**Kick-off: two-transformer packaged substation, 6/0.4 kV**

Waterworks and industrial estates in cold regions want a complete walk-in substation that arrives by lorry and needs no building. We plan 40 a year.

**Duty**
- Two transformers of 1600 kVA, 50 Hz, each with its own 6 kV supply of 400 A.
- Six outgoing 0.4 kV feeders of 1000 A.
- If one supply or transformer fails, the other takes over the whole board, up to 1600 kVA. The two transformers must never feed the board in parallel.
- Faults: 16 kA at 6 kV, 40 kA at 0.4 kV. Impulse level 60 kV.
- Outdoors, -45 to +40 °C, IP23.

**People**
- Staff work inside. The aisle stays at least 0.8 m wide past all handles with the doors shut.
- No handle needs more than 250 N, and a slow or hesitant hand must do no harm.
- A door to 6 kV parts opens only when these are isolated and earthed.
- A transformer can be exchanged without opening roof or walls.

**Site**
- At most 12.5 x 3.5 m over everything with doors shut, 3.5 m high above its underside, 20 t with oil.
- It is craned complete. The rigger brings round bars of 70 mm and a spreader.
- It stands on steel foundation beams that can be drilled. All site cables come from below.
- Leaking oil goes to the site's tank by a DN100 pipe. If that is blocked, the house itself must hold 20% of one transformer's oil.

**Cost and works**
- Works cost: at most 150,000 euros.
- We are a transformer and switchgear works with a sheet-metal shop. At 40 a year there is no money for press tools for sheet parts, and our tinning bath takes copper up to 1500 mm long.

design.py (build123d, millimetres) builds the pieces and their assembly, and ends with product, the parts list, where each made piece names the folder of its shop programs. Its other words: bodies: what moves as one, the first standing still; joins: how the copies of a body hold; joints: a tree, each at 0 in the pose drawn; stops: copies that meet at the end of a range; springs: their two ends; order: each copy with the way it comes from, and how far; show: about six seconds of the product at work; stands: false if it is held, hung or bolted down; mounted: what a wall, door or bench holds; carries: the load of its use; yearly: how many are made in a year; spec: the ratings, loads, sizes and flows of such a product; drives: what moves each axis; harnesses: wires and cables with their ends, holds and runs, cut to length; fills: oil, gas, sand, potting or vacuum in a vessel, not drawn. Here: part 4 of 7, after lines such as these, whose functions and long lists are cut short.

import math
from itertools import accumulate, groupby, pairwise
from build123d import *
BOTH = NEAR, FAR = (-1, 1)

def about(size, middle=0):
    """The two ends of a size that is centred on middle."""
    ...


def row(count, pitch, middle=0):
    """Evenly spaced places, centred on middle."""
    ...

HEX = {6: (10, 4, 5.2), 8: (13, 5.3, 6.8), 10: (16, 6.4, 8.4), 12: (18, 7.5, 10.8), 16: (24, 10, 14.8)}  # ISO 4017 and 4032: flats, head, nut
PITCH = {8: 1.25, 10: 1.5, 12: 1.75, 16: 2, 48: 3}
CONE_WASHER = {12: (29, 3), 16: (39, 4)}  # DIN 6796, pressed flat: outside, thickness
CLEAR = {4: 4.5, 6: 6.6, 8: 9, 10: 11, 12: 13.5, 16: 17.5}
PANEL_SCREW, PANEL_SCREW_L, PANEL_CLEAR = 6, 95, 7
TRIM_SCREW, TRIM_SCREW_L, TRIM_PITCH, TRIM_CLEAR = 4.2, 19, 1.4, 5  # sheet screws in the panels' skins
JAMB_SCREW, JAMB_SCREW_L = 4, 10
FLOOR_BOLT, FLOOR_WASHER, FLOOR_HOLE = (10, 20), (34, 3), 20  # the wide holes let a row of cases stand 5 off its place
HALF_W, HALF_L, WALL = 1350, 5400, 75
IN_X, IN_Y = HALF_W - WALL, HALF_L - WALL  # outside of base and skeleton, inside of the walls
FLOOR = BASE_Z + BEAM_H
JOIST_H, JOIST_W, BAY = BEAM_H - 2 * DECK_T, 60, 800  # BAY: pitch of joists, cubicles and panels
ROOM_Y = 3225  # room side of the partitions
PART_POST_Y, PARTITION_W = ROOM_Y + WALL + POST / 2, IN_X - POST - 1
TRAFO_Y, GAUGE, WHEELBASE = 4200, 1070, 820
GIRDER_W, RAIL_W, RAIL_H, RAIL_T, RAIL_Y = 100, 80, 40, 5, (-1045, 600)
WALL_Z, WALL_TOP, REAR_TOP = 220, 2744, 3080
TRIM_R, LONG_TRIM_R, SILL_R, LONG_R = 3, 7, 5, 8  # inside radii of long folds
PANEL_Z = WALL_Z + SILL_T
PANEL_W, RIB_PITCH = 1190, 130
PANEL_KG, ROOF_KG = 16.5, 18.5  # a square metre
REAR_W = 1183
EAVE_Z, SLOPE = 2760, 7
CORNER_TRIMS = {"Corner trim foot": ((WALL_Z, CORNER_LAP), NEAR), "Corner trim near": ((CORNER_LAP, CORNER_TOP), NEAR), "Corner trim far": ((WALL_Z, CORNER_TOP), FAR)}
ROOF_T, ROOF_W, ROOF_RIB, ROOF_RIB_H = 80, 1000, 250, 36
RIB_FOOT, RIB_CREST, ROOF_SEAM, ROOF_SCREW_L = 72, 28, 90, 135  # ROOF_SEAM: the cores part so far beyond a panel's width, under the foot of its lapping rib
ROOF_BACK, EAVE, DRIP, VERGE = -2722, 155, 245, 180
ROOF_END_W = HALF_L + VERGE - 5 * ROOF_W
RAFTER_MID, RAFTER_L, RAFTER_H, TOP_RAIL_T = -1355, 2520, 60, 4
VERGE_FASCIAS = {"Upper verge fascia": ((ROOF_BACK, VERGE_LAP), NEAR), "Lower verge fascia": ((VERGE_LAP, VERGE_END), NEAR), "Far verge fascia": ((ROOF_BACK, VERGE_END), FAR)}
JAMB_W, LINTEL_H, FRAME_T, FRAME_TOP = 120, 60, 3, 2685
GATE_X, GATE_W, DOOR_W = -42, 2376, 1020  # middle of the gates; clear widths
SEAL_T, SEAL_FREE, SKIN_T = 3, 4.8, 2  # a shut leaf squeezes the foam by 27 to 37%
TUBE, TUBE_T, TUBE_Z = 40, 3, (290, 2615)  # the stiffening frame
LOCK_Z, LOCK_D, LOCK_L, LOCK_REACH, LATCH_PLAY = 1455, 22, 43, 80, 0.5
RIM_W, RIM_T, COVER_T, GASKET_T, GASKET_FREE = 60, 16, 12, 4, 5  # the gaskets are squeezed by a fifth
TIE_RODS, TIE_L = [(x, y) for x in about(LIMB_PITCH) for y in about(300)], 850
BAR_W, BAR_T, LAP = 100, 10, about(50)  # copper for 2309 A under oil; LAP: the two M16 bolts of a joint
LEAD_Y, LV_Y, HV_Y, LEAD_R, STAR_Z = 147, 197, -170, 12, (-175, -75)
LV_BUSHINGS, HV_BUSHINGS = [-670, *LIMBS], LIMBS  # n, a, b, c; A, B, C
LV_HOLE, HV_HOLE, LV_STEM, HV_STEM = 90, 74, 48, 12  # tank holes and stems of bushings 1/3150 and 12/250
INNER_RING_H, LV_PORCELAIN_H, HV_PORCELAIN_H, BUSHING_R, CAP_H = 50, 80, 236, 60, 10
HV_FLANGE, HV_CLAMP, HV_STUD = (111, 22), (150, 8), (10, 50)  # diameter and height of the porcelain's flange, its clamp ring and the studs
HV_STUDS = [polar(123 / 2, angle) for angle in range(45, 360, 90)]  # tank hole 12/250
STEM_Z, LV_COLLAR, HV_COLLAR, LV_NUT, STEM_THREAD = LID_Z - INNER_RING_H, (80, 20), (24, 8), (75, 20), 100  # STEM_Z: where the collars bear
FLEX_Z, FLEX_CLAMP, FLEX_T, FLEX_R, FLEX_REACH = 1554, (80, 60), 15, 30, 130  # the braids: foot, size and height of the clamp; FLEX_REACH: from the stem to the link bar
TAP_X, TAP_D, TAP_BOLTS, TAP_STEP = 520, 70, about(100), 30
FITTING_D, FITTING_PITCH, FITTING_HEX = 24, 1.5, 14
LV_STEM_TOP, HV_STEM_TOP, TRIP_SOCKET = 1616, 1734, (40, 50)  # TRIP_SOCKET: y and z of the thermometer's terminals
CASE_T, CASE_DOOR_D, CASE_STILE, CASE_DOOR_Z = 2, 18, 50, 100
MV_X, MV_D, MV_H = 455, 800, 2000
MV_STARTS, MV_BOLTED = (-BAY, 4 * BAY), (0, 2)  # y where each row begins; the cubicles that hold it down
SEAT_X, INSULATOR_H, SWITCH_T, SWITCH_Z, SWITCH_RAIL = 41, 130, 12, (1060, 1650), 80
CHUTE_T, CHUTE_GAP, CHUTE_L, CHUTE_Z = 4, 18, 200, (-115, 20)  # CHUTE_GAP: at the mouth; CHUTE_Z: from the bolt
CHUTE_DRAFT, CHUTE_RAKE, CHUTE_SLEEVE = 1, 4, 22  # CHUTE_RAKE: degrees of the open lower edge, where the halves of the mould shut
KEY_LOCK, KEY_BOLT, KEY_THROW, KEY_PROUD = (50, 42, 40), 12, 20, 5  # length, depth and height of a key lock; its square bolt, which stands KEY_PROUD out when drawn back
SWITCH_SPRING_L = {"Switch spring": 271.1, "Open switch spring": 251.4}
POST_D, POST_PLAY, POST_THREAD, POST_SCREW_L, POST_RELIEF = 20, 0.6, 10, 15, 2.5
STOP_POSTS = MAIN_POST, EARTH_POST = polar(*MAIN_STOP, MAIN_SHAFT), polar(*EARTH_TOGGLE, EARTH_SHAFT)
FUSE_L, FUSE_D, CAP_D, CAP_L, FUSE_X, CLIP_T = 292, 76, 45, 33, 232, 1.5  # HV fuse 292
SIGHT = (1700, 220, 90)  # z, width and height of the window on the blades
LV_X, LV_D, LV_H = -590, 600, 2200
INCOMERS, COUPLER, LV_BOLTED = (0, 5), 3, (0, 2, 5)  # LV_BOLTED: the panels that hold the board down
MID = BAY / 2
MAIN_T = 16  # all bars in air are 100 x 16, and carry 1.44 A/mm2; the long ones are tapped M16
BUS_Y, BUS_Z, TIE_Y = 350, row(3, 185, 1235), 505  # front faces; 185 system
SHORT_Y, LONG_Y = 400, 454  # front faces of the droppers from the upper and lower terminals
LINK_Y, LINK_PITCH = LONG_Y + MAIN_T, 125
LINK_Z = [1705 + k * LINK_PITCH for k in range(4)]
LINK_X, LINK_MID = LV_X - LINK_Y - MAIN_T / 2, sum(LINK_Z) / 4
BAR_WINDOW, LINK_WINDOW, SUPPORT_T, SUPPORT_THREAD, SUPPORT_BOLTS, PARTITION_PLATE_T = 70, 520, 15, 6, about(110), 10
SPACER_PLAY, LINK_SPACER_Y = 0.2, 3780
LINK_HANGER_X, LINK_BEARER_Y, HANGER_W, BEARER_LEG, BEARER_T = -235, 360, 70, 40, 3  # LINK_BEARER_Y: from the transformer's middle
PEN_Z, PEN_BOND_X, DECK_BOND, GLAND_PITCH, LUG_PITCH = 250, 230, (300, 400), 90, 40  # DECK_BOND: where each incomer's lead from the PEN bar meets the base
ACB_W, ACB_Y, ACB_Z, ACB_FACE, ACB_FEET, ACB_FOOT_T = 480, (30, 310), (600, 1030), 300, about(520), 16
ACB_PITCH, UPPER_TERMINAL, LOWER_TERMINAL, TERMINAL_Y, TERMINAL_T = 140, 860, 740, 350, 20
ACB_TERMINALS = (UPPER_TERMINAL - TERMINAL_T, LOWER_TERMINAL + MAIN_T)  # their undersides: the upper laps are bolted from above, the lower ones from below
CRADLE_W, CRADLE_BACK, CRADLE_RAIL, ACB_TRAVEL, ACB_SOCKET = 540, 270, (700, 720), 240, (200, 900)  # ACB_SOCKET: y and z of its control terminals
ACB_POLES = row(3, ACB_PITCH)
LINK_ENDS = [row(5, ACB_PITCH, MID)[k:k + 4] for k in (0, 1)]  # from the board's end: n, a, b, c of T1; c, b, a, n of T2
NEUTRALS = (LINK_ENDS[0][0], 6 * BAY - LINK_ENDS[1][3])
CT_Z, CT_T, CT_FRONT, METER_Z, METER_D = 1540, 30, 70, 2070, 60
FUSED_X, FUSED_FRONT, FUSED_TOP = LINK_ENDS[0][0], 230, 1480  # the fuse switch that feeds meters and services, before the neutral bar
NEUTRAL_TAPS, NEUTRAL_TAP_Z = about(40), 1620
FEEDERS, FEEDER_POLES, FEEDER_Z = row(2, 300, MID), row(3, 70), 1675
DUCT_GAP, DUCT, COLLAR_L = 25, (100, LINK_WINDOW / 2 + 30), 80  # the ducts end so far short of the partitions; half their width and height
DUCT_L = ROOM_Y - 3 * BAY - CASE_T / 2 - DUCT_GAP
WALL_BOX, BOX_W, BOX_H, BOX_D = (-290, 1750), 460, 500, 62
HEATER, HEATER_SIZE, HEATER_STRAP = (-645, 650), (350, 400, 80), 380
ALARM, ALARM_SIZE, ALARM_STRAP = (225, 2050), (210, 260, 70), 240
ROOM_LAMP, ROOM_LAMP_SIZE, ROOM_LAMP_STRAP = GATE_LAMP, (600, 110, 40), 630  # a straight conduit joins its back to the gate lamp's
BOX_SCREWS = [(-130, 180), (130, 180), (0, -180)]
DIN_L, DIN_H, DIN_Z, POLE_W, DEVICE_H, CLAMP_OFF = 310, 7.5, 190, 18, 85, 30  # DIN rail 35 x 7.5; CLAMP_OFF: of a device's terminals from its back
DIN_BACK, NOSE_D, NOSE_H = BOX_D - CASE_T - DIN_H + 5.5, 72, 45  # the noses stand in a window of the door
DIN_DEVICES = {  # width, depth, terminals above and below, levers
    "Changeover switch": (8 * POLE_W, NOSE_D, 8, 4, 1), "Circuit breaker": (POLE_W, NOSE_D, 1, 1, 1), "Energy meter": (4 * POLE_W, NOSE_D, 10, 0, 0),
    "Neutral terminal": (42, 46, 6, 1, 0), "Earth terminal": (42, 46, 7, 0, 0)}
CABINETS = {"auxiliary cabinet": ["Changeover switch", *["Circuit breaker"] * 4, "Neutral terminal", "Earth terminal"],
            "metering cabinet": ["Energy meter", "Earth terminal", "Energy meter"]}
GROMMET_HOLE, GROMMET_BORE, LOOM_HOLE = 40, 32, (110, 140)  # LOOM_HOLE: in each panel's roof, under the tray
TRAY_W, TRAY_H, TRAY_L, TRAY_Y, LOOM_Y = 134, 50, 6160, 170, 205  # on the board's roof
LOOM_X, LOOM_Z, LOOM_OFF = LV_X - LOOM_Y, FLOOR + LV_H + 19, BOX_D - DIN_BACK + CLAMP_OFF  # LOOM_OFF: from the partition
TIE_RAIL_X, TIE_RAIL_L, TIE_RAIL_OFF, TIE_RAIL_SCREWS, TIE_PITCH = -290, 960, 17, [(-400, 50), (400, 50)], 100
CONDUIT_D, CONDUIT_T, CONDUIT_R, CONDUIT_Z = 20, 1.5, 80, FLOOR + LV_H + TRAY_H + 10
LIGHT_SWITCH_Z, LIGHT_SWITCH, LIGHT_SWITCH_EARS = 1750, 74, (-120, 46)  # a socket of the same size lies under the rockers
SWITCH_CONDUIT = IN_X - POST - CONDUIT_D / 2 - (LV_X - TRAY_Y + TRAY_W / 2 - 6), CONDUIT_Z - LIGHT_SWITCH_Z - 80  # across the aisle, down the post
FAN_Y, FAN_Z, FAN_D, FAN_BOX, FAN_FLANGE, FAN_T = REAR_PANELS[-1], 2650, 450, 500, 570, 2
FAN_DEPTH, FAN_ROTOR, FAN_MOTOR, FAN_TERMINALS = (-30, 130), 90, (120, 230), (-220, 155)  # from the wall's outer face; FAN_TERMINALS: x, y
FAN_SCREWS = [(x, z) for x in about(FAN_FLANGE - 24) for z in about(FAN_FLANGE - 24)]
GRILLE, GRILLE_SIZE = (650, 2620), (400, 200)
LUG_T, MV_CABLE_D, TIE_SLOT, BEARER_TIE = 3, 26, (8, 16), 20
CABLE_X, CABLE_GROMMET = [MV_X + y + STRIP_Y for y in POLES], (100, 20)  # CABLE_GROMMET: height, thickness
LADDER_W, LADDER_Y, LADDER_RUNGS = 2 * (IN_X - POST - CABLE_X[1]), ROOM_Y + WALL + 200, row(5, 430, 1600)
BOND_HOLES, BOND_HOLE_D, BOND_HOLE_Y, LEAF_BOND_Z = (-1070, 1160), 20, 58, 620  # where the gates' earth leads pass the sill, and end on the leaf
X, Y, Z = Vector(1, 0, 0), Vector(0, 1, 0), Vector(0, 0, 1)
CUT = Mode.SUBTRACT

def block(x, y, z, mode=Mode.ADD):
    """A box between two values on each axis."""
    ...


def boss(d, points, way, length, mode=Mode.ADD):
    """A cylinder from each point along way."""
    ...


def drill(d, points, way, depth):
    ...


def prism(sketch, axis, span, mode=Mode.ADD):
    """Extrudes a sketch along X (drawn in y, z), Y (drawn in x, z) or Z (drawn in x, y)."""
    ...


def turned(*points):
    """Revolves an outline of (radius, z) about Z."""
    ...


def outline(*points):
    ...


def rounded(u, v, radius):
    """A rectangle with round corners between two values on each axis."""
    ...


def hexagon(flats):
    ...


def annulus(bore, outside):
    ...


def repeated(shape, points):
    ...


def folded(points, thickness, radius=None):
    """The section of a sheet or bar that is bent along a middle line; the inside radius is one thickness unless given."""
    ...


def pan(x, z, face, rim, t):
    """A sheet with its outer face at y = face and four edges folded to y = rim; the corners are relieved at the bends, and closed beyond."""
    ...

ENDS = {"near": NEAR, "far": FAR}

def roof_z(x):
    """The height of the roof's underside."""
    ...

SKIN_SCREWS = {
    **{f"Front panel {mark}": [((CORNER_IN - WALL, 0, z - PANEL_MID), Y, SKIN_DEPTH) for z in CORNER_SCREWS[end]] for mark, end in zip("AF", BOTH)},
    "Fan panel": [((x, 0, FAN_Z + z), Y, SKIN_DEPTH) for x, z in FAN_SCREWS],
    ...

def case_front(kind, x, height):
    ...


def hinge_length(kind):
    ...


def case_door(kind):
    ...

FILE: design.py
def make_air_breaker():
    with BuildPart() as breaker:
        middle, face = sum(ACB_Z) / 2, -CASE_DOOR_D - 4
        block(about(ACB_W), (ACB_Y[0], CRADLE_BACK), (ACB_Z[0] + ACB_FOOT_T, ACB_Z[1]))
        for side in BOTH:
            block((side * (ACB_W / 2 - 10.3), side * ACB_W), ACB_Y, (CRADLE_RAIL[0] - 0.3, CRADLE_RAIL[1] + 0.3), CUT)
        block(about(ACB_FACE), (face, ACB_Y[0]), about(ACB_FACE, middle))
        for x, z in ((about(70, -100), about(220, middle)), (about(34, 110), about(250, middle)), (about(90, 15), about(28, middle - 40))):
            block(x, (face, face + 4), z, CUT)  # trip unit, charging lever, flags
        drill(30, [(x, face, middle + 50) for x in about(54, 15)], Y, 4)  # push buttons
        drill(16, [(15, face, middle - 115)], Y, 30)  # for the racking crank
        with Locations(*[(x, y, ACB_Z[1]) for x in ACB_POLES for y in row(6, 22, sum(ACB_Y) / 2 + 20)]):  # the arc chutes vent upward
            Box(BAR_W, 10, 30, mode=CUT)
    return breaker.part


def make_dropper(terminal, run, level, lap=None):
    """From a breaker's terminal up to a bar at that level; it is joggled from y = run to y = lap to pass the lower bars."""
    with BuildPart() as dropper:
        h, lap, knee = MAIN_T / 2, lap or run, level - BAR_W / 2 - 10
        joggle = [(run + h, knee - abs(run - lap)), (lap + h, knee)] if lap != run else []
        prism(folded([(ACB_Y[1] + 10, terminal + h), (run + h, terminal + h), *joggle, (lap + h, level + BAR_W / 2)], MAIN_T), X, about(BAR_W))
        drill(CLEAR[16], [(u, TERMINAL_Y, terminal) for u in LAP], Z, MAIN_T)
        drill(CLEAR[16], [(u, lap, level) for u in LAP], Y, MAIN_T)
    return dropper.part


def make_incomer_dropper(level):
    return make_dropper(LOWER_TERMINAL, LONG_Y, LINK_Z[level])


def make_bus_dropper(phase):
    return make_dropper(UPPER_TERMINAL, SHORT_Y, BUS_Z[phase], BUS_Y + MAIN_T)


def make_coupler_dropper(phase):
    return make_dropper(LOWER_TERMINAL, LONG_Y, BUS_Z[phase], TIE_Y - MAIN_T)


def make_neutral_bar(level):
    """From the PEN bar up to the link bar of that level."""
    with BuildPart() as bar:
        rise = LINK_Z[level] - PEN_Z
        block(about(BAR_W), (0, MAIN_T), (-BAR_W / 2, rise + BAR_W / 2))
        drill(CLEAR[16], [(u, 0, z) for u in LAP for z in (0, rise)], Y, MAIN_T)
        drill(8, [(u, 0, NEUTRAL_TAP_Z - PEN_Z) for u in NEUTRAL_TAPS], Y, MAIN_T)
    return bar.part


def bar_holes(*breakers):
    """Each bar is tapped for all three poles, so that one piece suits any phase."""
    drill(16, [(n * BAY + MID + x + u, 0, 0) for n in breakers for x in ACB_POLES for u in LAP], Y, LV_D)


def make_first_busbar():
    with BuildPart() as bar:
        block((FUSED_X - 40, 3 * BAY + MID + 200), (BUS_Y, BUS_Y + MAIN_T), about(BAR_W))
        bar_holes(INCOMERS[0], COUPLER)
    return bar.part


def make_second_busbar():
    """In the coupler it steps back, behind the first section's bar."""
    with BuildPart() as bar:
        step, front, back = 4 * BAY - 110, BUS_Y + MAIN_T / 2, TIE_Y + MAIN_T / 2
        prism(folded([(3 * BAY + MID - 200, back), (step, back), (step, front), (5 * BAY + MID + 200, front)], MAIN_T, 25), Z, about(BAR_W))
        bar_holes(COUPLER, INCOMERS[1])
    return bar.part


def make_pen_bar():
    with BuildPart() as bar:
        block((NEUTRALS[0] - 60, INCOMERS[1] * BAY + PEN_BOND_X + 30), (LINK_Y, LINK_Y + MAIN_T), about(BAR_W))
        drill(16, [(x + u, LINK_Y, 0) for x in NEUTRALS for u in LAP], Y, MAIN_T)
        drill(12, [(n * BAY + u, LINK_Y, 0) for n in (1, 2, 4) for x in FEEDERS for u in about(GLAND_PITCH, x)], Y, MAIN_T)  # lug M12
        drill(12, [(n * BAY + PEN_BOND_X, LINK_Y, 0) for n in INCOMERS], Y, MAIN_T)
    return bar.part


def link_start(k, level):
    return sorted(x * (1 - 2 * k) for x in LV_BUSHINGS)[level]


def make_link_bar(k, level):
    """From over a bushing of transformer k to the rear wall, and through the partition into the incomer; drawn for the near end."""
    with BuildPart() as bar:
        start = link_start(k, level)
        y, end = LV_Y - TRAFO_Y + FLEX_REACH, LINK_ENDS[k][level] - 3 * BAY
        prism(folded([(start + BAR_W / 2, y + MAIN_T / 2), (LINK_X, y + MAIN_T / 2), (LINK_X, end + BAR_W / 2)], MAIN_T, 25), Z, about(BAR_W))
        drill(16, [(start + u, y, 0) for u in LAP], Y, MAIN_T)
        drill(16, [(LINK_X - MAIN_T / 2, end + u, 0) for u in LAP], X, MAIN_T)
    return bar.part


def make_bar_support(count, pitch, hole=SUPPORT_THREAD, thickness=SUPPORT_T):
    with BuildPart() as support:
        prism(rounded(about(150), about(LINK_WINDOW + 30), 8), X, (0, thickness))
        for z in row(count, pitch):
            prism(rounded(about(MAIN_T + 2), about(BAR_W + 2, z), 3), X, (0, thickness), CUT)
        drill(hole, [(0, y, 0) for y in SUPPORT_BOLTS], X, thickness)
    return support.part


def make_link_support():
    return make_bar_support(len(LINK_Z), LINK_PITCH)


def make_partition_plate():
    return make_bar_support(len(LINK_Z), LINK_PITCH, TRIM_CLEAR, PARTITION_PLATE_T)


def make_busbar_support():
    return make_bar_support(len(BUS_Z), BUS_Z[1] - BUS_Z[0])


def make_bar_spacer(count, pitch, width, thickness):
    """Ties the phases together between their supports: at 40 kA the link bars push apart with 10 kN a metre."""
    with BuildPart() as spacer:
        prism(rounded(about(thickness + 50), about((count - 1) * pitch + width + 50), 8), X, about(SUPPORT_T))
        for z in row(count, pitch):
            prism(rounded(about(thickness + 8), about(width + SPACER_PLAY, z), 4), X, about(SUPPORT_T), CUT)
    return spacer.part


def make_link_spacer():
    return make_bar_spacer(len(LINK_Z), LINK_PITCH, BAR_W, MAIN_T)

def make_link_hanger():
    """Hooked on a bearer under the roof, it carries the long link bars and ties them together, so that the bushings take no load. In the frame of a bay."""
    with BuildPart() as hanger:
        bars, web, slant = LV_Y + FLEX_REACH, LINK_BEARER_Y + BEARER_LEG - BEARER_T / 2, math.cos(math.radians(SLOPE))
        seat = roof_z(LINK_HANGER_X - SUPPORT_T / 2) - (TOP_RAIL_T + RAFTER_H - BEARER_T) / slant - FLOOR
        throat, mouth, back = LINK_BEARER_Y - BEARER_LEG - 8, bars - 15, bars + MAIN_T + HANGER_W
        foot, shoulder = LINK_Z[1] - BAR_W, LINK_Z[3] + BAR_W
        with BuildSketch() as face:
            Polygon((mouth, foot), (back, foot), (back, seat - 14), (throat, seat - 14), (throat, seat), (web, seat), (web, seat + 40),
                    (throat - HANGER_W, seat + 40), (throat - HANGER_W, shoulder + 200), (mouth, shoulder), align=None)
            with Locations(*[(bars, z) for z in LINK_Z[1:]]):
                Rectangle(2 * (MAIN_T + 6), BAR_W + SPACER_PLAY, mode=CUT)
            fillet(face.vertices(), 6)
        prism(face.sketch, X, about(SUPPORT_T))
    return hanger.part


def make_duct_half():
    with BuildPart() as half:
        y, z = DUCT
        prism(folded([(0, -z), (y, -z), (y, z), (0, z)], CASE_T), X, about(DUCT_L))
    return half.part


def make_duct_collar():
    """Once the board stands, it is pushed over the duct's end and against the partition; the rear wall closes its fourth side."""
    with BuildPart() as collar:
        (y, z), rear = (size + CASE_T for size in DUCT), IN_X + LINK_X - 5
        prism(folded([(rear, -z), (-y, -z), (-y, z), (rear, z)], CASE_T, 2 * CASE_T), X, about(COLLAR_L))
    return collar.part


def make_current_transformer():
    with BuildPart() as ct:
        prism(rounded(about(130), (-CT_FRONT, 156 - CT_FRONT), 8), Z, (0, CT_T))
        block(about(BAR_W + 0.5), about(MAIN_T + 0.5), (0, CT_T), CUT)  # CT window
        drill(80, [(0, 0, 0)], Z, CT_T)
        for side in BOTH:  # its two screws clamp the bar
            boss(6, [(0, side * MAIN_T / 2, CT_T / 2)], Y * side, 40)
    return ct.part


def bar_claw(x, z):
    """Reaches over the upper edge of the busbar at that level."""
    edge = z + BAR_W / 2
    block(x, (BUS_Y, BUS_Y + MAIN_T + 6), (edge - 30, edge + 8))
    block(x, (BUS_Y, BUS_Y + MAIN_T), (edge - 30, edge), CUT)


def make_fuse_switch():
    """Three fuses NH00 in an upright strip; its sprung claws slide over the bars of the 185 system, and catches snap in under them."""
    with BuildPart() as switch:
        block(about(50), (FUSED_FRONT, BUS_Y), (BUS_Z[0] - 90, FUSED_TOP))
        for z in BUS_Z:
            edge = z - BAR_W / 2
            bar_claw(about(30), z)
            prism(outline((BUS_Y, edge - 8), (BUS_Y + 0.7, edge - 0.1), (BUS_Y, edge - 0.1)), X, about(20))
            block(about(44), (FUSED_FRONT - 14, FUSED_FRONT), about(150, z - 20))
            block(about(26), (FUSED_FRONT - 14, FUSED_FRONT - 11), about(60, z - 20), CUT)
        block(about(36), (FUSED_FRONT - 45, FUSED_FRONT), about(14, BUS_Z[1] + 70))
    return switch.part


def make_feeder_breaker():
    """A moulded-case breaker on its adapter, whose three clamps are screwed tight on the bars from the front.
    The cable terminals hang below, between barriers, and a shroud keeps a spanner on them from the bars."""
    with BuildPart() as feeder:
        foot, top, face = BUS_Z[0] - 150, BUS_Z[2] + 80, -CASE_DOOR_D - 3
        block(about(220), (BUS_Y - 60, BUS_Y), (foot, top))
        block(about(FEEDERS[1] - FEEDERS[0] - 2), (BUS_Y - 4, BUS_Y), (foot - 140, top))
        for x in row(4, FEEDER_POLES[1] - FEEDER_POLES[0]):
            block(about(3, x), (BUS_Y - 110, BUS_Y), (foot - 140, foot))
        block(about(220), (130, BUS_Y), (top, 2 * FEEDER_Z - top))
        block(about(210), (-10, 130), about(327, FEEDER_Z))
        block(about(150), (face, -10), about(160, FEEDER_Z))
        block(about(50), (face - 40, face), about(20, FEEDER_Z + 25))
        for x, z in zip(FEEDER_POLES, BUS_Z):
            bar_claw(about(60, x), z)
            drill(30, [(x, BUS_Y - 15, z + 35)], -Y, 45)
            prism(Pos(x, z + 35) * hexagon(HEX[12][0]), Y, (BUS_Y - 25, BUS_Y - 15))
            block(about(50, x), (BUS_Y - 60, BUS_Y - 50), (foot - 90, foot))
            drill(CLEAR[12], [(x, BUS_Y - 60, lug) for lug in about(LUG_PITCH, foot - 50)], Y, 10)  # bar end 50: a lug on each face
    return feeder.part


def make_panel_meter():  # meter 96
    with BuildPart() as meter:
        block(about(96), (-12, 0), about(96))
        block(about(77), (-12, -11.5), about(60, 8), CUT)
        block(about(91), (0, METER_D), about(91))
        for side in BOTH:  # spring arms that catch behind the cutout
            block((side * 42, side * 47), (CASE_T, 40), about(16), CUT)
            prism(outline(*[(side * x, y) for x, y in ((44, CASE_T + 0.1), (46.7, CASE_T + 0.1), (45.5, 12), (45.5, 40), (44, 40))][::side]), Z, about(12))
    return meter.part


# ---------------------------------------------------------------- Services


def wall_unit(width, height, depth, apart):
    """A case whose back lies on y = 0, with a fixing strap."""
    prism(rounded(about(width), about(height), 8), Y, (-depth, 0))
    block(about(apart + 20), (-3, 0), about(30))
    drill(TRIM_CLEAR, [(x, 0, 0) for x in about(apart)], -Y, 3)


def make_heater():
    with BuildPart() as heater:
        width, _, depth = HEATER_SIZE
        wall_unit(*HEATER_SIZE, HEATER_STRAP)
        with Locations(*[(0, -depth, z) for z in row(12, 22)]):
            Box(width - 50, 12, 9, mode=CUT)
        boss(30, [(width / 2 - 40, -depth, 168)], -Y, 10)  # thermostat
    return heater.part


def make_room_lamp():
    with BuildPart() as lamp:
        length, width, depth = ROOM_LAMP_SIZE
        prism(rounded(about(2 * depth, -depth), about(width - 16), depth - 5), X, about(length - 30))  # diffuser
        wall_unit(*ROOM_LAMP_SIZE, ROOM_LAMP_STRAP)
    return lamp.part


def make_fan_case():
    """Its flange lies on y = 0. Weather slats outside; ring, guard, motor and thermostat inside."""
    with BuildPart() as case:
        (outer, inner), clear, bore = FAN_DEPTH, about(FAN_BOX - 2 * FAN_T), FAN_D + 8
        block(about(FAN_FLANGE), (-FAN_T, 0), about(FAN_FLANGE))
        block(about(FAN_BOX), FAN_DEPTH, about(FAN_BOX))
        block(clear, (outer, inner - FAN_T), clear, CUT)
        drill(TRIM_CLEAR, [(x, 0, z) for x, z in FAN_SCREWS], -Y, FAN_T)
        slat = outline((outer, -24), (outer + 60, 22), (outer + 60, 24), (outer, -22))
        prism(repeated(slat, [(0, z) for z in row(9, 54)]), X, clear)
        boss(bore + 2 * FAN_T, [(0, inner, 0)], -Y, 70)
        drill(bore, [(0, inner, 0)], -Y, 70)
        with BuildSketch() as guard:
            for d in range(140, bore, 26):
                add(annulus(d, d + 4))
            with PolarLocations(0, 2, 45, 180):
                Rectangle(bore + 30, 12)
        prism(guard.sketch, Y, (inner, inner + 4))
        boss(120, [(0, FAN_MOTOR[0], 0)], Y, FAN_MOTOR[1] - FAN_MOTOR[0])
        drill(14.1, [(0, FAN_MOTOR[0], 0)], Y, 90)
        block(about(56, FAN_TERMINALS[0]), (inner, FAN_TERMINALS[1] + 20), (-FAN_BOX / 2, 60 - FAN_BOX / 2))
    return case.part


def make_fan_rotor():
    with BuildPart() as rotor:
        for angle in range(0, 360, 72):
            blade = Pos(0, FAN_ROTOR, 0) * Rot(0, angle, 0) * Rot(66, 0, 0) * outline((40, -25), (FAN_D / 2, -62), (FAN_D / 2, 62), (40, 25))
            extrude(blade, amount=1, both=True)
        boss(FAN_D, [(0, 0, 0)], Y, FAN_MOTOR[0], Mode.INTERSECT)
        boss(110, [(0, FAN_ROTOR - 25, 0)], Y, 50)
        boss(14, [(0, FAN_ROTOR, 0)], Y, 115)
    return rotor.part


def make_transfer_grille():
    """Its flange lies on y = 0. In a fire the slats swell, and shut it."""
    with BuildPart() as grille:
        width, height = GRILLE_SIZE
        prism(rounded(about(width + 40), about(height + 40), 4), Y, (-2, 0))
        block(about(width - 4), (0, WALL), about(height - 4))
        with Locations(*[(x, 0, z) for x in row(3, 130) for z in row(9, 21)]):
            Box(125, 3 * WALL, 15, mode=CUT)
    return grille.part


def make_alarm_panel():
    with BuildPart() as panel:
        width, height, depth = ALARM_SIZE
        wall_unit(*ALARM_SIZE, ALARM_STRAP)
        prism(rounded(about(width - 20), about(height - 20), 6), Y, (-depth - 12, -depth))
        boss(90, [(0, -depth, 55)], -Y, 40)  # smoke chamber
        boss(28, [(0, -depth, -60)], -Y, 20)  # lens of the motion detector
    return panel.part


def make_cabinet_case():
    with BuildPart() as case:
        pan((0, BOX_W), (0, BOX_H), BOX_D, CASE_T, CASE_T)
        drill(TRIM_CLEAR, [(BOX_W / 2 + x, BOX_D, BOX_H / 2 + z) for x, z in BOX_SCREWS], -Y, CASE_T)
        drill(GROMMET_HOLE, [(BOX_W / 2, BOX_D - LOOM_OFF, BOX_H)], -Z, CASE_T)
    return case.part


def make_cabinet_front():
    with BuildPart() as front:
        case_front("Cabinet", (0, BOX_W), BOX_H)
    return front.part


def rail_places(cabinet):
    """Each device in the row, and x of its middle."""
    widths = [DIN_DEVICES[piece][0] for piece in CABINETS[cabinet]]
    return [(piece, (BOX_W - sum(widths) - width) / 2 + edge) for piece, width, edge in zip(CABINETS[cabinet], widths, accumulate(widths))]


def make_cabinet_door(cabinet):
    """Levers are worked and meters read with the terminals locked away."""
    with BuildPart() as door:
        case_door("Cabinet")
        for piece, x in rail_places(cabinet):
            width, depth, *_ = DIN_DEVICES[piece]
            if depth == NOSE_D:
                block(about(width + 3, x), (-CASE_DOOR_D, CASE_T - CASE_DOOR_D), about(NOSE_H + 1, DIN_Z), CUT)  # cover window 46
    return door.part


def make_din_rail():  # DIN rail
    with BuildPart() as rail:
        block(about(DIN_L), (-DIN_H, 0), about(27))
        block(about(DIN_L), (-DIN_H, 1 - DIN_H), about(35))
        block(about(DIN_L), (-DIN_H, -1), about(25), CUT)
        with BuildSketch(Plane.XZ):
            with GridLocations(25, 0, 12, 1):
                SlotOverall(15, 5.3)
        extrude(amount=1, mode=CUT)
    return rail.part


def make_din_device(width, depth, above, below, levers):
    """A modular device whose back lies on y = 0."""
    with BuildPart() as device:
        x, face = about(width - 0.2), -5.5 - depth
        block(x, (-49.5, 0), about(DEVICE_H))
        block(x, (face, 0), about(NOSE_H))
        block(x, (-5.5, -4.3), about(35.2), CUT)  # DIN foot
        prism(outline((-4.3, -16.5), (0, -19), (0, 19), (-4.3, 16.5)), X, x, CUT)
        for count, side in ((above, 1), (below, -1)):
            if count:
                drill(4.5, [(u, -CLAMP_OFF, side * DEVICE_H / 2) for u in row(count, width / above)], Z * -side, 1)
        if levers:
            block(about(width - 6), (face - 10, face), about(8, 8))
        else:
            block(about(width - 12), (face, face + 1), about(20, 5), CUT)
    return device.part


def make_grommet():
    with BuildPart() as grommet:
        bore, neck, lip = GROMMET_BORE / 2, GROMMET_HOLE / 2, GROMMET_HOLE / 2 + 3
        turned((bore, -CASE_T - 2), (lip, -CASE_T - 2), (lip, -CASE_T), (neck, -CASE_T), (neck, 0), (lip, 0), (lip, 2), (bore, 2))
    return grommet.part


def make_cable_tray():
    """Lies on the board's roof and reaches toward both partitions."""
    with BuildPart() as tray:
        y, h = (TRAY_W - CASE_T) / 2, CASE_T / 2
        prism(folded([(-y, TRAY_H), (-y, h), (y, h), (y, TRAY_H)], CASE_T, LONG_R), X, about(TRAY_L))
        drill(GROMMET_HOLE + 8, [((n - 3) * BAY + LOOM_HOLE[0], LOOM_HOLE[1] - TRAY_Y, 0) for n in INCOMERS], Z, CASE_T)
    return tray.part


def make_tie_rail():
    """Stands off the partition; the loom is tied to its face."""
    with BuildPart() as rail:
        h, face = CASE_T / 2, CASE_T / 2 - TIE_RAIL_OFF
        prism(folded([(face, -28), (face, 32), (-h, 32), (-h, 62)], CASE_T), X, about(TIE_RAIL_L))
        drill(TRIM_CLEAR, [(x, 0, z) for x, z in TIE_RAIL_SCREWS], -Y, CASE_T)
        with Locations(*[(x, face, z) for x in row(9, TIE_PITCH) for z in about(22)]):
            Box(TIE_SLOT[1], CASE_T, 14, mode=CUT)
    return rail.part


def make_lamp_conduit():
    """Crosses the transformer's bay from the partition to the gable."""
    with BuildPart() as conduit:
        prism(annulus(CONDUIT_D - 2 * CONDUIT_T, CONDUIT_D), Z, (0, HALF_L - ROOM_Y - 50))
    return conduit.part


def make_switch_conduit():
    """From the tray across the aisle, and down the door post; about its corner."""
    with BuildPart() as conduit:
        start = (-SWITCH_CONDUIT[0], 0, 0)
        with BuildLine() as way:
            FilletPolyline(start, (0, 0, 0), (0, 0, -SWITCH_CONDUIT[1]), radius=CONDUIT_R)
        sweep(Plane(start, z_dir=X) * annulus(CONDUIT_D - 2 * CONDUIT_T, CONDUIT_D).face(), way.line)
    return conduit.part


def make_light_switch():
    with BuildPart() as switch:
        prism(rounded(about(LIGHT_SWITCH), about(2 * LIGHT_SWITCH, -LIGHT_SWITCH / 2), 8), Y, (-48, 0))
        prism(rounded(about(16), (LIGHT_SWITCH_EARS[0] - 7, LIGHT_SWITCH_EARS[1] + 7), 6), Y, (-3, 0))
        drill(39, [(0, -48, -LIGHT_SWITCH)], Y, 17.5)  # socket CEE 7/3
        drill(5.5, [(x, -48, -LIGHT_SWITCH) for x in about(19)], Y, 38)
        drill(CLEAR[JAMB_SCREW], [(0, 0, z) for z in LIGHT_SWITCH_EARS], -Y, 3)
        for x in about(26):
            prism(outline((-48, -24), (-48, 24), (-55, 24), (-50, -24)), X, about(24, x))
    return switch.part


def make_cable_ladder():
    with BuildPart() as ladder:
        x, h, deep = (LADDER_W - CASE_T) / 2, CASE_T / 2, LADDER_Y - PART_POST_Y
        prism(folded([(-x, deep), (-x, h), (x, h), (x, deep)], CASE_T), Z, (LADDER_RUNGS[0] - 20, LADDER_RUNGS[-1] + 20))
        for low, high in zip(LADDER_RUNGS, LADDER_RUNGS[1:]):
            prism(rounded(about(2 * x - 50), (low + 20, high - 20), 10), Y, (0, CASE_T), CUT)
        with Locations(*[(u, h, z) for cable in CABLE_X for u in about(MV_CABLE_D, cable - CABLE_X[1]) for z in LADDER_RUNGS]):
            Box(TIE_SLOT[0], CASE_T, TIE_SLOT[1], mode=CUT)
    return ladder.part


def on_bearer(x):
    """Where a cable at x crosses under the cable bearer, in the roof's frame."""
    return Vector(round((x - HALF_W) / math.cos(math.radians(SLOPE))) + 10, 0, -TOP_RAIL_T - RAFTER_H - MV_CABLE_D / 2)


def make_cable_bearer(cables=CABLE_X):  # spans the bay between the top rails, like a rafter
    with BuildPart() as bearer:
        top, bottom = -TOP_RAIL_T - BEARER_T / 2, BEARER_T / 2 - TOP_RAIL_T - RAFTER_H
        prism(folded([(0, top), (BEARER_LEG, top), (BEARER_LEG, bottom), (-BEARER_LEG, bottom)], BEARER_T), X, about(RAFTER_L))
        for x in cables:
            with Locations(*[(u, -BEARER_TIE, bottom) for u in about(MV_CABLE_D, on_bearer(x).X - RAFTER_MID)]):
                Box(*TIE_SLOT, BEARER_T, mode=CUT)
    return bearer.part


# ---------------------------------------------------------------- What each piece is

S235, S355, DC01, GALVANISED, COPPER = "mild steel S235", "structural steel S355", "steel DC01", "galvanised steel DX51D", "copper ETP"
GREY, WHITE, LIGHT, TANK_GREY, BLACK = "#77787b paint", "#ecebe6 paint", "#c8cbc8 paint", "#8a9496 paint", "#1c1c1c paint"
YELLOW, RED = "#e3cf3c paint", "#b8261e paint"


def made(material, finish, *names, **more):
    return {name: {"folder": name.lower().replace(" ", "_"), "material": material, "finish": finish, **more} for name in names}


def bought(sold_as, material, finish, grams, **more):
    return {"bought": sold_as, "material": material, "finish": finish, "grams": round(grams), **more}


def thread(d, start, way, length, male=False, pitch=None):
    return {"male": male, "d": d, "pitch": pitch or PITCH[d], "from": list(start), "to": list(Vector(start) + way * length)}


PIECES = {
    "Panel screw": bought("sandwich panel screw M6x95 with sealing washer 19", "steel", "zinc steel", 18,
                          threads=[thread(PANEL_SCREW, (0, 0, 0), -Z, PANEL_SCREW_L, True, 1)]),
    "Roof screw": bought(f"sandwich panel screw M6x{ROOF_SCREW_L} with sealing storm washer 28", "steel", "zinc steel", 32,
                         threads=[thread(PANEL_SCREW, (0, 0, 0), -Z, ROOF_SCREW_L, True, 1)]),
    "Floor bolt": bought("hexagon bolt M10x20, 8.8, with captive washer 34", "steel", "zinc steel", 43,
                         threads=[thread(FLOOR_BOLT[0], (0, 0, 0), -Z, FLOOR_BOLT[1] - FLOOR_WASHER[1], True)]),
    "Trim screw": bought("self-drilling wafer head screw 4.2x19", "steel", "zinc steel", 2,
                         threads=[thread(TRIM_SCREW, (0, 0, 0), -Z, TRIM_SCREW_L, True, TRIM_PITCH)]),
    "Jamb screw": {"bought": f"ISO7380 M{JAMB_SCREW}x{JAMB_SCREW_L}", "finish": "stainless"},
    **{f"Bolt {size}": {"bought": f"ISO4017 {size}", "finish": "zinc steel"} for size in ("M6x12", "M6x16", "M8x12", "M8x25", "M10x20", "M12x30", "M16x280")},
    "Nut M12": {"bought": "ISO4032 M12", "finish": "zinc steel"},
    **{f"Bar bolt M{d}x{length}": bought(f"busbar bolt M{d}x{length}, 8.8, with captive conical washer", "steel", "zinc steel", grams,
                                         threads=[thread(d, (0, 0, 0), -Z, length - CONE_WASHER[d][1], True)])
       for d, length, grams in ((12, 20, 43), (12, 25, 47), (12, 30, 51), (16, 35, 114), (16, 40, 122))},
}


def wall_panel(width, height, mark="", kept=1):
    """kept: the share of that rectangle which is left when it is cut to shape."""
    return bought(f"rock wool sandwich wall panel 75, cut to {width:.0f} x {height:.0f} {mark}".strip(), "steel skins on rock wool", WHITE, kept * width * height * PANEL_KG / 1000)


def roof_panel(width, hand=""):
    return bought(f"rock wool sandwich roof panel 80, cut to {width:.0f} x {DRIP - ROOF_BACK}{hand}", "steel skins on rock wool", WHITE, width * (EAVE - ROOF_BACK) * ROOF_KG / 1000)


PIECES |= {
    **made(S355, GREY, "Front beam", "Rear beam", "End beam"),
    **made(S235, GREY, "Corner packer", "Shim", "Flat packer", "Rear packer"),
    **made(S235, BLACK, "Square packer", "Small packer"),
    **made(S235, BLACK, "Black packer", folder="flat_packer"),
    **made(S235, GREY, "Joist", "Pipe joist", "Cable pipe", "Girder", "Lifting tube", "Oil tray", "Drain stub", "Bay floor", "Front deck", "Rear deck",
           "Rail", "Wheel stop", "Buffer bar", "Front post", "Door post", "Rear post", "Front top rail near", "Front top rail far", "Rear top rail near", "Rear top rail far", "Rafter",
           "Kerb", "Jamb", "Corner jamb near", "Corner jamb far", "Strike jamb", "Gate sill", "Gate lintel", "Door lintel", "Front sill angle", "Rear sill angle", "Barrier hook"),
    **made(DC01, GREY, "Front floor pan", "Rear floor pan"),
    **made(S235, BLACK, "Earth strap"),
    **made(GALVANISED, GREY, "Verge angle", *CORNER_TRIMS, *VERGE_FASCIAS, *[f"{trim} {end}" for end in ENDS for trim in ("Eave fascia", "Ridge flashing", "Eave angle")]),
    **made("pine", RED, "Barrier"),
    **{f"Front panel {mark}": wall_panel(PANEL_W, WALL_TOP - PANEL_Z, mark) for mark in "ABCF"},
    **{f"Front panel {mark}": wall_panel(IN_Y - 3 * PANEL_W - DOOR_W / 2 - JAMB_W, WALL_TOP - PANEL_Z, mark) for mark in "DE"},
    "Lintel panel": wall_panel(DOOR_W + 2 * JAMB_W, WALL_TOP - FRAME_TOP),
    "Rear panel": wall_panel(REAR_W, REAR_TOP - PANEL_Z),
    "Fan panel": wall_panel(REAR_W, REAR_TOP - PANEL_Z, "with opening", 0.92),
    "Gable panel A": wall_panel(1055, 406, "raked", 0.84),
    "Gable panel B": wall_panel(PANEL_W, 276, "raked", 0.74),
    "Gable panel C": wall_panel(455, 2593, "raked, notched for the gate", 0.21),
    "Rear partition panel": wall_panel(PARTITION_W, 2791, "raked", 0.96),
    "Front partition panel": wall_panel(PARTITION_W, 2645, "raked", 0.95),
    "Roof panel": roof_panel(ROOF_W),
    "Roof end panel near": roof_panel(ROOF_END_W, ", left"),
    "Roof end panel far": roof_panel(ROOF_END_W, ", right"),
    **{f"Floor wool {mark}": bought(f"rock wool slab 130, 35 kg/m3, cut {mark}", "rock wool", "#b9a56a paint", grams) for mark, grams in zip("ABCD", (8000, 7050, 6700, 7700))},
    "Drain valve": bought("weld-on oil drain valve DN20 with cap", "steel", "zinc steel", 600),
    "Gate seal": bought(f"self-adhesive soft EPDM foam strip 14 x {SEAL_FREE}, 9.5 m", "EPDM foam", "black rubber", 95),
    "Door seal": bought(f"self-adhesive soft EPDM foam strip 14 x {SEAL_FREE}, 6.8 m", "EPDM foam", "black rubber", 70),
    "Lamp base": bought("oval bulkhead lamp 230 V 60 W IP54", "aluminium", WHITE, 300),
    "Lamp glass": bought("oval bulkhead lamp 230 V 60 W IP54", "glass", "#b4b8ab plastic", 380),
}
for name, screws in SKIN_SCREWS.items():
    PIECES[name]["threads"] = [thread(TRIM_SCREW, *screw, pitch=TRIM_PITCH) for screw in screws]
PIECES |= {
    **made(DC01, GREY, "Active leaf skin", "Passive leaf skin", "Side door skin", "Gate vent box", "Door vent box", "Astragal"),
    **made(GALVANISED, "zinc steel", "Gate shutter", "Door shutter"),
    **made(S355, "zinc steel", "Gate stay"),
    **made(S235, GREY, "Stile", threads=[thread(6, (0, TUBE, LEAF_BOND_Z), -Y, TUBE_T, pitch=1)]),
    **made(S235, GREY, "Lock stile", "Gate rail", "Door rail", "Hinge pin", "Hinge barrel", "Hinge plate", "Hasp", "Lock hood", "Door handle"),
    **made("aluminium 5052-H32", YELLOW, "Warning sign"),
    **made("aluminium 5052-H32", WHITE, "Bay plate", "Room plate", "Rating plate"),
    **made(GALVANISED, WHITE, "Name board"),
    "Gate mesh": bought("vent guard of expanded steel mesh 766 x 540", "mild steel", BLACK, 900),
    "Door lock case": bought("quarter-turn door lock M22 x 43, keyed outside, tongue 80", "zinc", "chrome", 90, threads=[thread(LOCK_D, (0, 0, 0), Y, LOCK_L, True, 1.5)]),
    "Door lock plug": bought("quarter-turn door lock M22 x 43, keyed outside, tongue 80", "brass", "blackened steel", 110),
    "Shoot bolt case": bought("weld-on spring shoot bolt 12 x 160", "mild steel", "zinc steel", 350),
    "Shoot bolt": bought("weld-on spring shoot bolt 12 x 160", "mild steel", "zinc steel", 180),
}
LV_BUSHING, GLAZE = "transformer bushing EN 50386, 1 kV 3150 A, stem M48x3, with NBR gaskets and brass nut", "#6b3a22 plastic"
PIECES |= {
    **made(S235, TANK_GREY, "Tank bottom", "Tank rim", "Tank cover", "Hanger", "Skid", "Roller axle", "Tank side wall", "Tank drain wall", "Tank end wall", "Side fin stay", "End fin stay"),
    **made("stainless steel 304", TANK_GREY, "Cover insert"),
    **made("cast iron", BLACK, "Roller"),
    **made("rubber NBR", "black rubber", "Tank gasket"),
    **made("grain-oriented electrical steel", "#5d6268 paint", "Core yoke", "Core outer limb", "Core middle limb"),
    **made(S355, "#8a4b2a paint", "Yoke clamp", "Lower yoke clamp"),
    **made("densified wood", "beech", "Core foot"),
    **made("laminated pressboard", "#b98a4a plastic", "Pressure plate"),
    **made("copper winding", "copper", "LV winding", "HV winding"),
    **made("insulation winding", "#b98a4a plastic", "Core tube", "Coil barrier"),
    **made(COPPER, "copper", "LV lead", "Neutral lead", "Star bar"),
    "LV stem": bought(LV_BUSHING, "copper", "copper", 5900, threads=[thread(LV_STEM, (0, 0, LV_STEM_TOP - STEM_Z), -Z, STEM_THREAD, True)]),
    "LV porcelain": bought(LV_BUSHING, "porcelain", GLAZE, 2300, threads=[thread(LV_STEM, (0, 0, GASKET_T + LV_PORCELAIN_H + CAP_H), Z, LV_NUT[1])]),
    "HV bushing": bought("transformer bushing EN 50180, 12 kV 250 A, with NBR gasket, clamp ring and nuts", "porcelain with brass stem", GLAZE, 4600,
                         threads=[thread(HV_STUD[0], (x, y, GASKET_T + HV_FLANGE[1] + HV_CLAMP[1]), Z, HEX[HV_STUD[0]][2]) for x, y in HV_STUDS]),
    "Stud ring": bought("weld-on stud ring for bushings EN 50180 250 A, four studs M10x50 on 123", "mild steel", "zinc steel", 250,
                        threads=[thread(HV_STUD[0], (x, y, HV_STUD[1]), -Z, 40, True) for x, y in HV_STUDS]),
    **{f"Flexible link {mark}": bought(f"braided copper connector 1200 mm2, 2500 A, split clamp M48x3 to palm 100, rise {z - RAIL_T - FLEX_Z}", "copper", "copper", 6400 + 1350 * level,
                                       threads=[thread(LV_STEM, (0, 0, FLEX_Z), Z, FLEX_CLAMP[1])]) for level, (mark, z) in enumerate(zip("ABCD", LINK_Z))},
    "Tie bolt": bought(f"long hexagon bolt M16x{TIE_L}, 8.8", "steel", "zinc steel", 1380, threads=[thread(16, (0, 0, -TIE_L), Z, 57, True)]),
    "Tap switch": bought("off-circuit tap switch 12 kV 120 A, 5 positions", "phenolic laminate", "#7a4a28 plastic", 3800,
                         threads=[thread(8, (0, y, -COVER_T), -Z, 15) for y in TAP_BOLTS]),
    "Tap knob": bought("off-circuit tap switch 12 kV 120 A, 5 positions", "aluminium", RED, 260),
    **{name: bought(sold_as, "brass", finish, grams, threads=[thread(FITTING_D, (0, 0, 0), -Z, 12, True, FITTING_PITCH)]) for name, sold_as, finish, grams in (
        ("Relief valve", "pressure relief valve 0.3 bar with filler, M24x1.5", "brass", 600),
        ("Oil gauge", "float oil level gauge, M24x1.5", "aluminium", 350),
        ("Thermometer", "dial thermometer 100, 0 to 120 C, with trip contact 230 V set at 100 C and pocket M24x1.5", "chrome", 750))},
}


def continuous_hinge(name):
    length = hinge_length(name)
    sold_as = f"weld-on continuous offset hinge {length:.0f}, pin 4"
    return {f"{name} hinge rod": bought(sold_as, "mild steel", LIGHT, 0.35 * length), f"{name} hinge sleeve": bought(sold_as, "mild steel", LIGHT, 0.25 * length)}


KEY_INTERLOCK = f"weld-on trapped-key bolt interlock, bolt {KEY_BOLT}, throw {KEY_THROW}, coded to our key plan"
TWO_KEY_INTERLOCK = f"weld-on trapped-key bolt interlock for two keys, bolt {KEY_BOLT}, throw {KEY_THROW}, coded to our key plan"
PIECES |= {
    **made(DC01, LIGHT, "MV section shell near", "MV section shell far", "MV incomer shell", "MV feeder shell", "MV inner side", "MV end side", "MV cable side", "MV front", "MV door", "Busbar cover"),
    **made("rubber CR", "black rubber", "Cable grommet"),
    **made(S235, LIGHT, "Switch frame", "Fused switch frame", threads=[thread(POST_THREAD, (x, CASE_T, z), Y, SWITCH_T) for x, z in STOP_POSTS]),
    **made(COPPER, "copper", "Upper contact", "Hinge contact", "MV busbar", "Fuse terminal"),
    **made("copper CuCr1Zr", "copper", "Switch blade"),
    **made("acrylic", "#d8d2bc plastic", "Arc chute"),
    **made("G10 laminate", "#a8a04a plastic", "Main shaft"),
    **made(S355, BLACK, "Main handle", "Crank hub", "Main lever"),
    **made("rubber PU", "#c8742a plastic", "Stop buffer"),
    "Cross pin": bought("slotted spring pin ISO 8752 8 x 50, heavy duty, 42.76 kN", "spring steel", "oiled spring steel", 11),
    **made(S235, RED, "Earth shaft", "Earthing comb", "Feeder earthing comb", "Earth handle"),
    **made("alloy steel 42CrMo4", "zinc steel", "Stop post", "Switch stop", threads=[thread(POST_THREAD, (0, 0, 0), -Z, POST_SCREW_L, True)]),
    **made("spring steel", "blackened steel", "Toggle spring", *SWITCH_SPRING_L),
    **continuous_hinge("MV"),
    "Key lock case": bought(KEY_INTERLOCK, "mild steel", "zinc steel", 560),
    "Key lock bolt": bought(KEY_INTERLOCK, "stainless steel", "stainless", 65),
    "Two-key lock case": bought(TWO_KEY_INTERLOCK, "mild steel", "zinc steel", 1200),
    "Two-key lock bolt": bought(TWO_KEY_INTERLOCK, "stainless steel", "stainless", 65),
    "Sleeve bolt": bought(f"busbar bolt M12x30, 8.8, with captive conical washer and distance sleeve {CHUTE_SLEEVE} x {CHUTE_T}", "steel", "zinc steel", 59,
                          threads=[thread(12, (0, 0, 0), -Z, 30 - CONE_WASHER[12][1] - CHUTE_T, True)]),
    "MV window": bought(f"laminated safety glass 6, cut to {SIGHT[1] + 40} x {SIGHT[2] + 40}", "glass", "clear", 500),
    "Post insulator": bought("indoor post insulator 12 kV, 130 high, 4 kN, stud and insert M12", "cast epoxy", "#7b3424 plastic", 800,
                             threads=[thread(12, (0, 0, 0), -Z, 14, True), thread(12, (0, 0, INSULATOR_H), -Z, 26)]),
    "Fuse clip": bought("HV fuse clip 45, 200 A, low foot", "phosphor bronze", "silver", 70, flexible=True),
    "Upper fuse clip": bought("HV fuse clip 45, 200 A, with steel nut M12", "phosphor bronze", "silver", 85, flexible=True, threads=[thread(12, (CLIP_T, 0, 0), X, HEX[12][2])]),
    "HV fuse": bought("HV fuse 292, 7.2 kV 200 A 40 kA", "porcelain", "#e4dfd2 plastic", 3100),
}
CAM_LOCK = "keyed quarter-turn panel lock 19, snap-in, grip 20, tongue 45"
AIR_BREAKER = ("withdrawable air circuit breaker 3-pole 2500 A 65 kA 690 V in its cradle, with shutters, racking screw, key interlock (two keys for three), on incomers a second lock whose key fits the feeder's earthing lock, "
               "phase-loss trip, and a shunt release fed from its own terminals")
PIECES |= {
    **made(DC01, LIGHT, "LV incomer shell", "LV feeder shell", "LV coupler shell", "LV inner side", "LV end side",
           "Breaker front", "Feeder front", "Breaker door", "Feeder door", "Duct half", "Duct collar"),
    **made(S235, LIGHT, "Breaker shelf"),
    **made(COPPER, "copper", "First busbar", "Second busbar", "PEN bar", "Neutral bar A", "Neutral bar B", *[f"Incomer dropper {mark}" for mark in "ABCD"],
           *[f"{bar} {mark}" for bar in ("Bus dropper", "Coupler dropper") for mark in "ABC"], *[f"Link bar {mark}" for mark in "ABCDEFGH"]),
    **made("GPO-3 laminate", "#a8322a plastic", "Busbar support", "Link support", "Partition plate", "Link spacer", "Link hanger", "MV spacer", "MV shield"),
    **continuous_hinge("LV"),
    "Air breaker": bought(AIR_BREAKER, "BMC", "dark grey plastic", 52000),
    "Breaker cradle": bought(AIR_BREAKER, "BMC", "dark grey plastic", 30000,
                             threads=[thread(16, (x + u, TERMINAL_Y, z), Z, TERMINAL_T) for x in ACB_POLES for u in LAP for z in ACB_TERMINALS]
                             + [thread(10, (x, sum(ACB_Y) / 2, ACB_Z[0]), Z, ACB_FOOT_T + 5) for x in ACB_FEET]),
    "Feeder breaker": bought("moulded-case breaker 3-pole 1000 A 50 kA on a shrouded clamp-on adapter for 185 mm bars", "BMC", "dark grey plastic", 21000),
    "Current transformer": bought("current transformer 2500/5, window 100.5 x 16.5, with bar clamp", "PC V0 with iron and copper", "black plastic", 989),
    "Fuse switch": bought("NH00 fuse switch strip 3-pole 400 V with fuses 16 A gG and clip-on claws for 185 mm bars", "PA6-GF30 V0", "dark grey plastic", 2100),
    "Panel meter": bought("power analyser 96 x 96, snap-in", "PC V0 with boards", "black plastic", 303),
    "Cam lock barrel": bought(CAM_LOCK, "zinc die-cast", "chrome", 21),
    "Cam lock plug": bought(CAM_LOCK, "zinc die-cast, with a zinc steel cam", "zinc steel", 28),
}
FAN = f"wall exhaust fan {FAN_D} with capacitor motor 230 V 250 W, 1400 rpm, 4500 m3/h; weather slats, guard, thermostat and thermal cut-out"

PIECES |= {
    **made(DC01, LIGHT, "Cabinet case", "Cabinet front", "Auxiliary cabinet door", "Metering cabinet door", "Cable tray", "Tie rail"),
    **made(DC01, GREY, "Cable ladder", "Cable bearer", "Link bearer"),
    **made(S235, GREY, "Lamp conduit", "Switch conduit"),
    **continuous_hinge("Cabinet"),
    "DIN rail": bought(f"DIN rail 35 x 7.5, slotted, cut to {DIN_L}", "mild steel", "zinc steel", 0.33 * DIN_L),
    "Changeover switch": bought("modular changeover switch I-0-II 4-pole 400 V 40 A", "PA6-GF30 V0", "light grey plastic", 620),
    "Circuit breaker": bought("circuit breaker 1-pole C10 230 V", "PA6-GF30 V0", "light grey plastic", 100),
    "Energy meter": bought("rail energy meter 3-phase 400 V, for current transformers 5 A", "PA6-GF30 V0", "light grey plastic", 308),
    "Neutral terminal": bought("rail terminal block N, 7 ways 4 mm2", "PA6-GF30 V0", "#2a5fb0 plastic", 60),
    "Earth terminal": bought("rail terminal block PE, 7 ways 4 mm2, with earthing foot", "PA6-GF30 V0", "#7fae2e plastic", 75),
    "Grommet": bought("rubber grommet for a 40 mm hole, 40 x 32, 2 mm panel", "rubber", "black rubber", 6, flexible=True),
    "Light switch": bought("surface light switch, two gangs, 230 V 10 A, with loop terminals and an earthed socket with 30 mA trip", "ABS V0", "light grey plastic", 290),
    "Room lamp": bought("sealed LED batten luminaire 600, 230 V 24 W IP65", "PC V0", "#f2f0e8 plastic", 900),
    "Heater": bought("wall convector 230 V 1000 W with thermostat and thermal fuse", "steel", WHITE, 3200),
    "Fan case": bought(FAN, "steel", GREY, 12500),
    "Fan rotor": bought(FAN, "steel", BLACK, 1900),
    "Transfer grille": bought("intumescent air transfer grille 400 x 200, 60 minutes, with flanged sleeve", "steel", WHITE, 2400),
    "Alarm panel": bought("fire and intruder alarm panel 230 V 10 W with its own smoke and motion detectors", "ABS V0", "#e6e4dc plastic", 1400),
}


# ---------------------------------------------------------------- How it goes together

PLACES, BODIES, JOINS, JOINTS, DRIVES, STOPS, SPRINGS = {}, {"house": []}, [], [], [], [], []
HARNESSES, CABLE_BOLTS, TIE_BOLTS, PANELS, CABINET_FRONTS = [], [], [], {}, {}
HERE = [Location()]


def facing(way, points):
    """Places whose z points along way: the heads of screws, the tops of insulators."""
    return [Plane(p, z_dir=way).location for p in points]


class Unit:
    """A sub-assembly with a frame of its own. It notes each copy's place, body, join and step of the order."""

    def __init__(self, name, frame=Location(), body="house"):
        self.name, self.frame, self.body, self.steps = name, frame, body, []

    def point(self, *at):
        return [round(v, 3) for v in (self.frame * Pos(*at)).position]

    def way(self, way):
        return [round(v, 6) for v in (self.frame * Pos(way)).position - self.frame.position]

    def copies(self, piece, spots, body=None):
        places = PLACES.setdefault(piece, [])
        names = [f"{piece}-{len(places) + k + 1}" for k in range(len(spots))]
        places += [self.frame * spot for spot in spots]
        BODIES.setdefault(body or self.body, []).extend(names)
        return names

    def step(self, names, *moves):
        """The moves lead from the copies' place outward."""
        way = {"path": [self.way(m) for m in moves]} if len(moves) > 1 else {"from": self.way(moves[0].normalized()), "travel": round(moves[0].length)} if moves else {}
        self.steps.append({"put": list(names), **way})

    def put(self, piece, spots, *moves, body=None, **joins):
        """One step. A join names one copy for all, or one for each: weld=[...]."""
        names = self.copies(piece, spots, body)
        self.step(names, *moves)
        for kind, others in joins.items():
            join(names, others, kind)
        return names

    def put_pair(self, fixed, moving, spot, body, *moves, **joins):
        """A bought unit in two parts."""
        names = self.copies(fixed, [spot]) + self.copies(moving, [spot], body)
        self.step(names, *moves)
        for kind, others in joins.items():
            join(names[:1], others, kind)
        return names

    def screw(self, piece, points, way, travel=60, *onward):
        return self.put(piece, facing(way, points), way * travel, *onward)

    def mount(self, unit, *moves):
        self.steps.append({"group": unit.name, "steps": unit.steps})
        self.step(["@" + unit.name], *moves)

    def within(self, frame, body=None):
        """The same steps, seen from another frame."""
        unit = Unit(self.name, self.frame * frame, body or self.body)
        unit.steps = self.steps
        return unit

    def joint(self, name, kind, at, axis, span=None, **more):
        """The body of the same name moves on this unit's body; without a span it turns all round."""
        JOINTS.append({"name": name, "type": kind, "on": self.body, "moves": name, "at": self.point(*at), "axis": self.way(axis),
                       **({"range": [round(v, 1) for v in span]} if span else {}), **more})


def join(names, others, kind):
    for name, other in zip(names, others * len(names) if len(others) == 1 else others, strict=True):
        JOINS.append([name, other, kind])


def placed(piece, shape):
    return [place * shape for place in PLACES[piece]]


house = Unit("house")

HALF_TURN, OVER = Rot(0, 0, 180), Rot(0, 180, 0)
BAY_FRAMES = [Pos(0, -TRAFO_Y, FLOOR), Pos(0, TRAFO_Y, FLOOR) * HALF_TURN]  # +y points to the partition
GATE_FRAMES = [Pos(GATE_X, -HALF_L, 0), Pos(GATE_X, HALF_L, 0) * HALF_TURN]  # as for all walls: +y points inward from the outer face
FRONT, REAR = Pos(HALF_W, 0, 0) * Rot(0, 0, 90), Pos(-HALF_W, 0, 0) * Rot(0, 0, -90)
MV_FRAMES = [Pos(MV_X, y, FLOOR) * Rot(0, 0, -90) for y in MV_STARTS]
LV_FRAME = Pos(LV_X, -3 * BAY, FLOOR) * Rot(0, 0, 90)
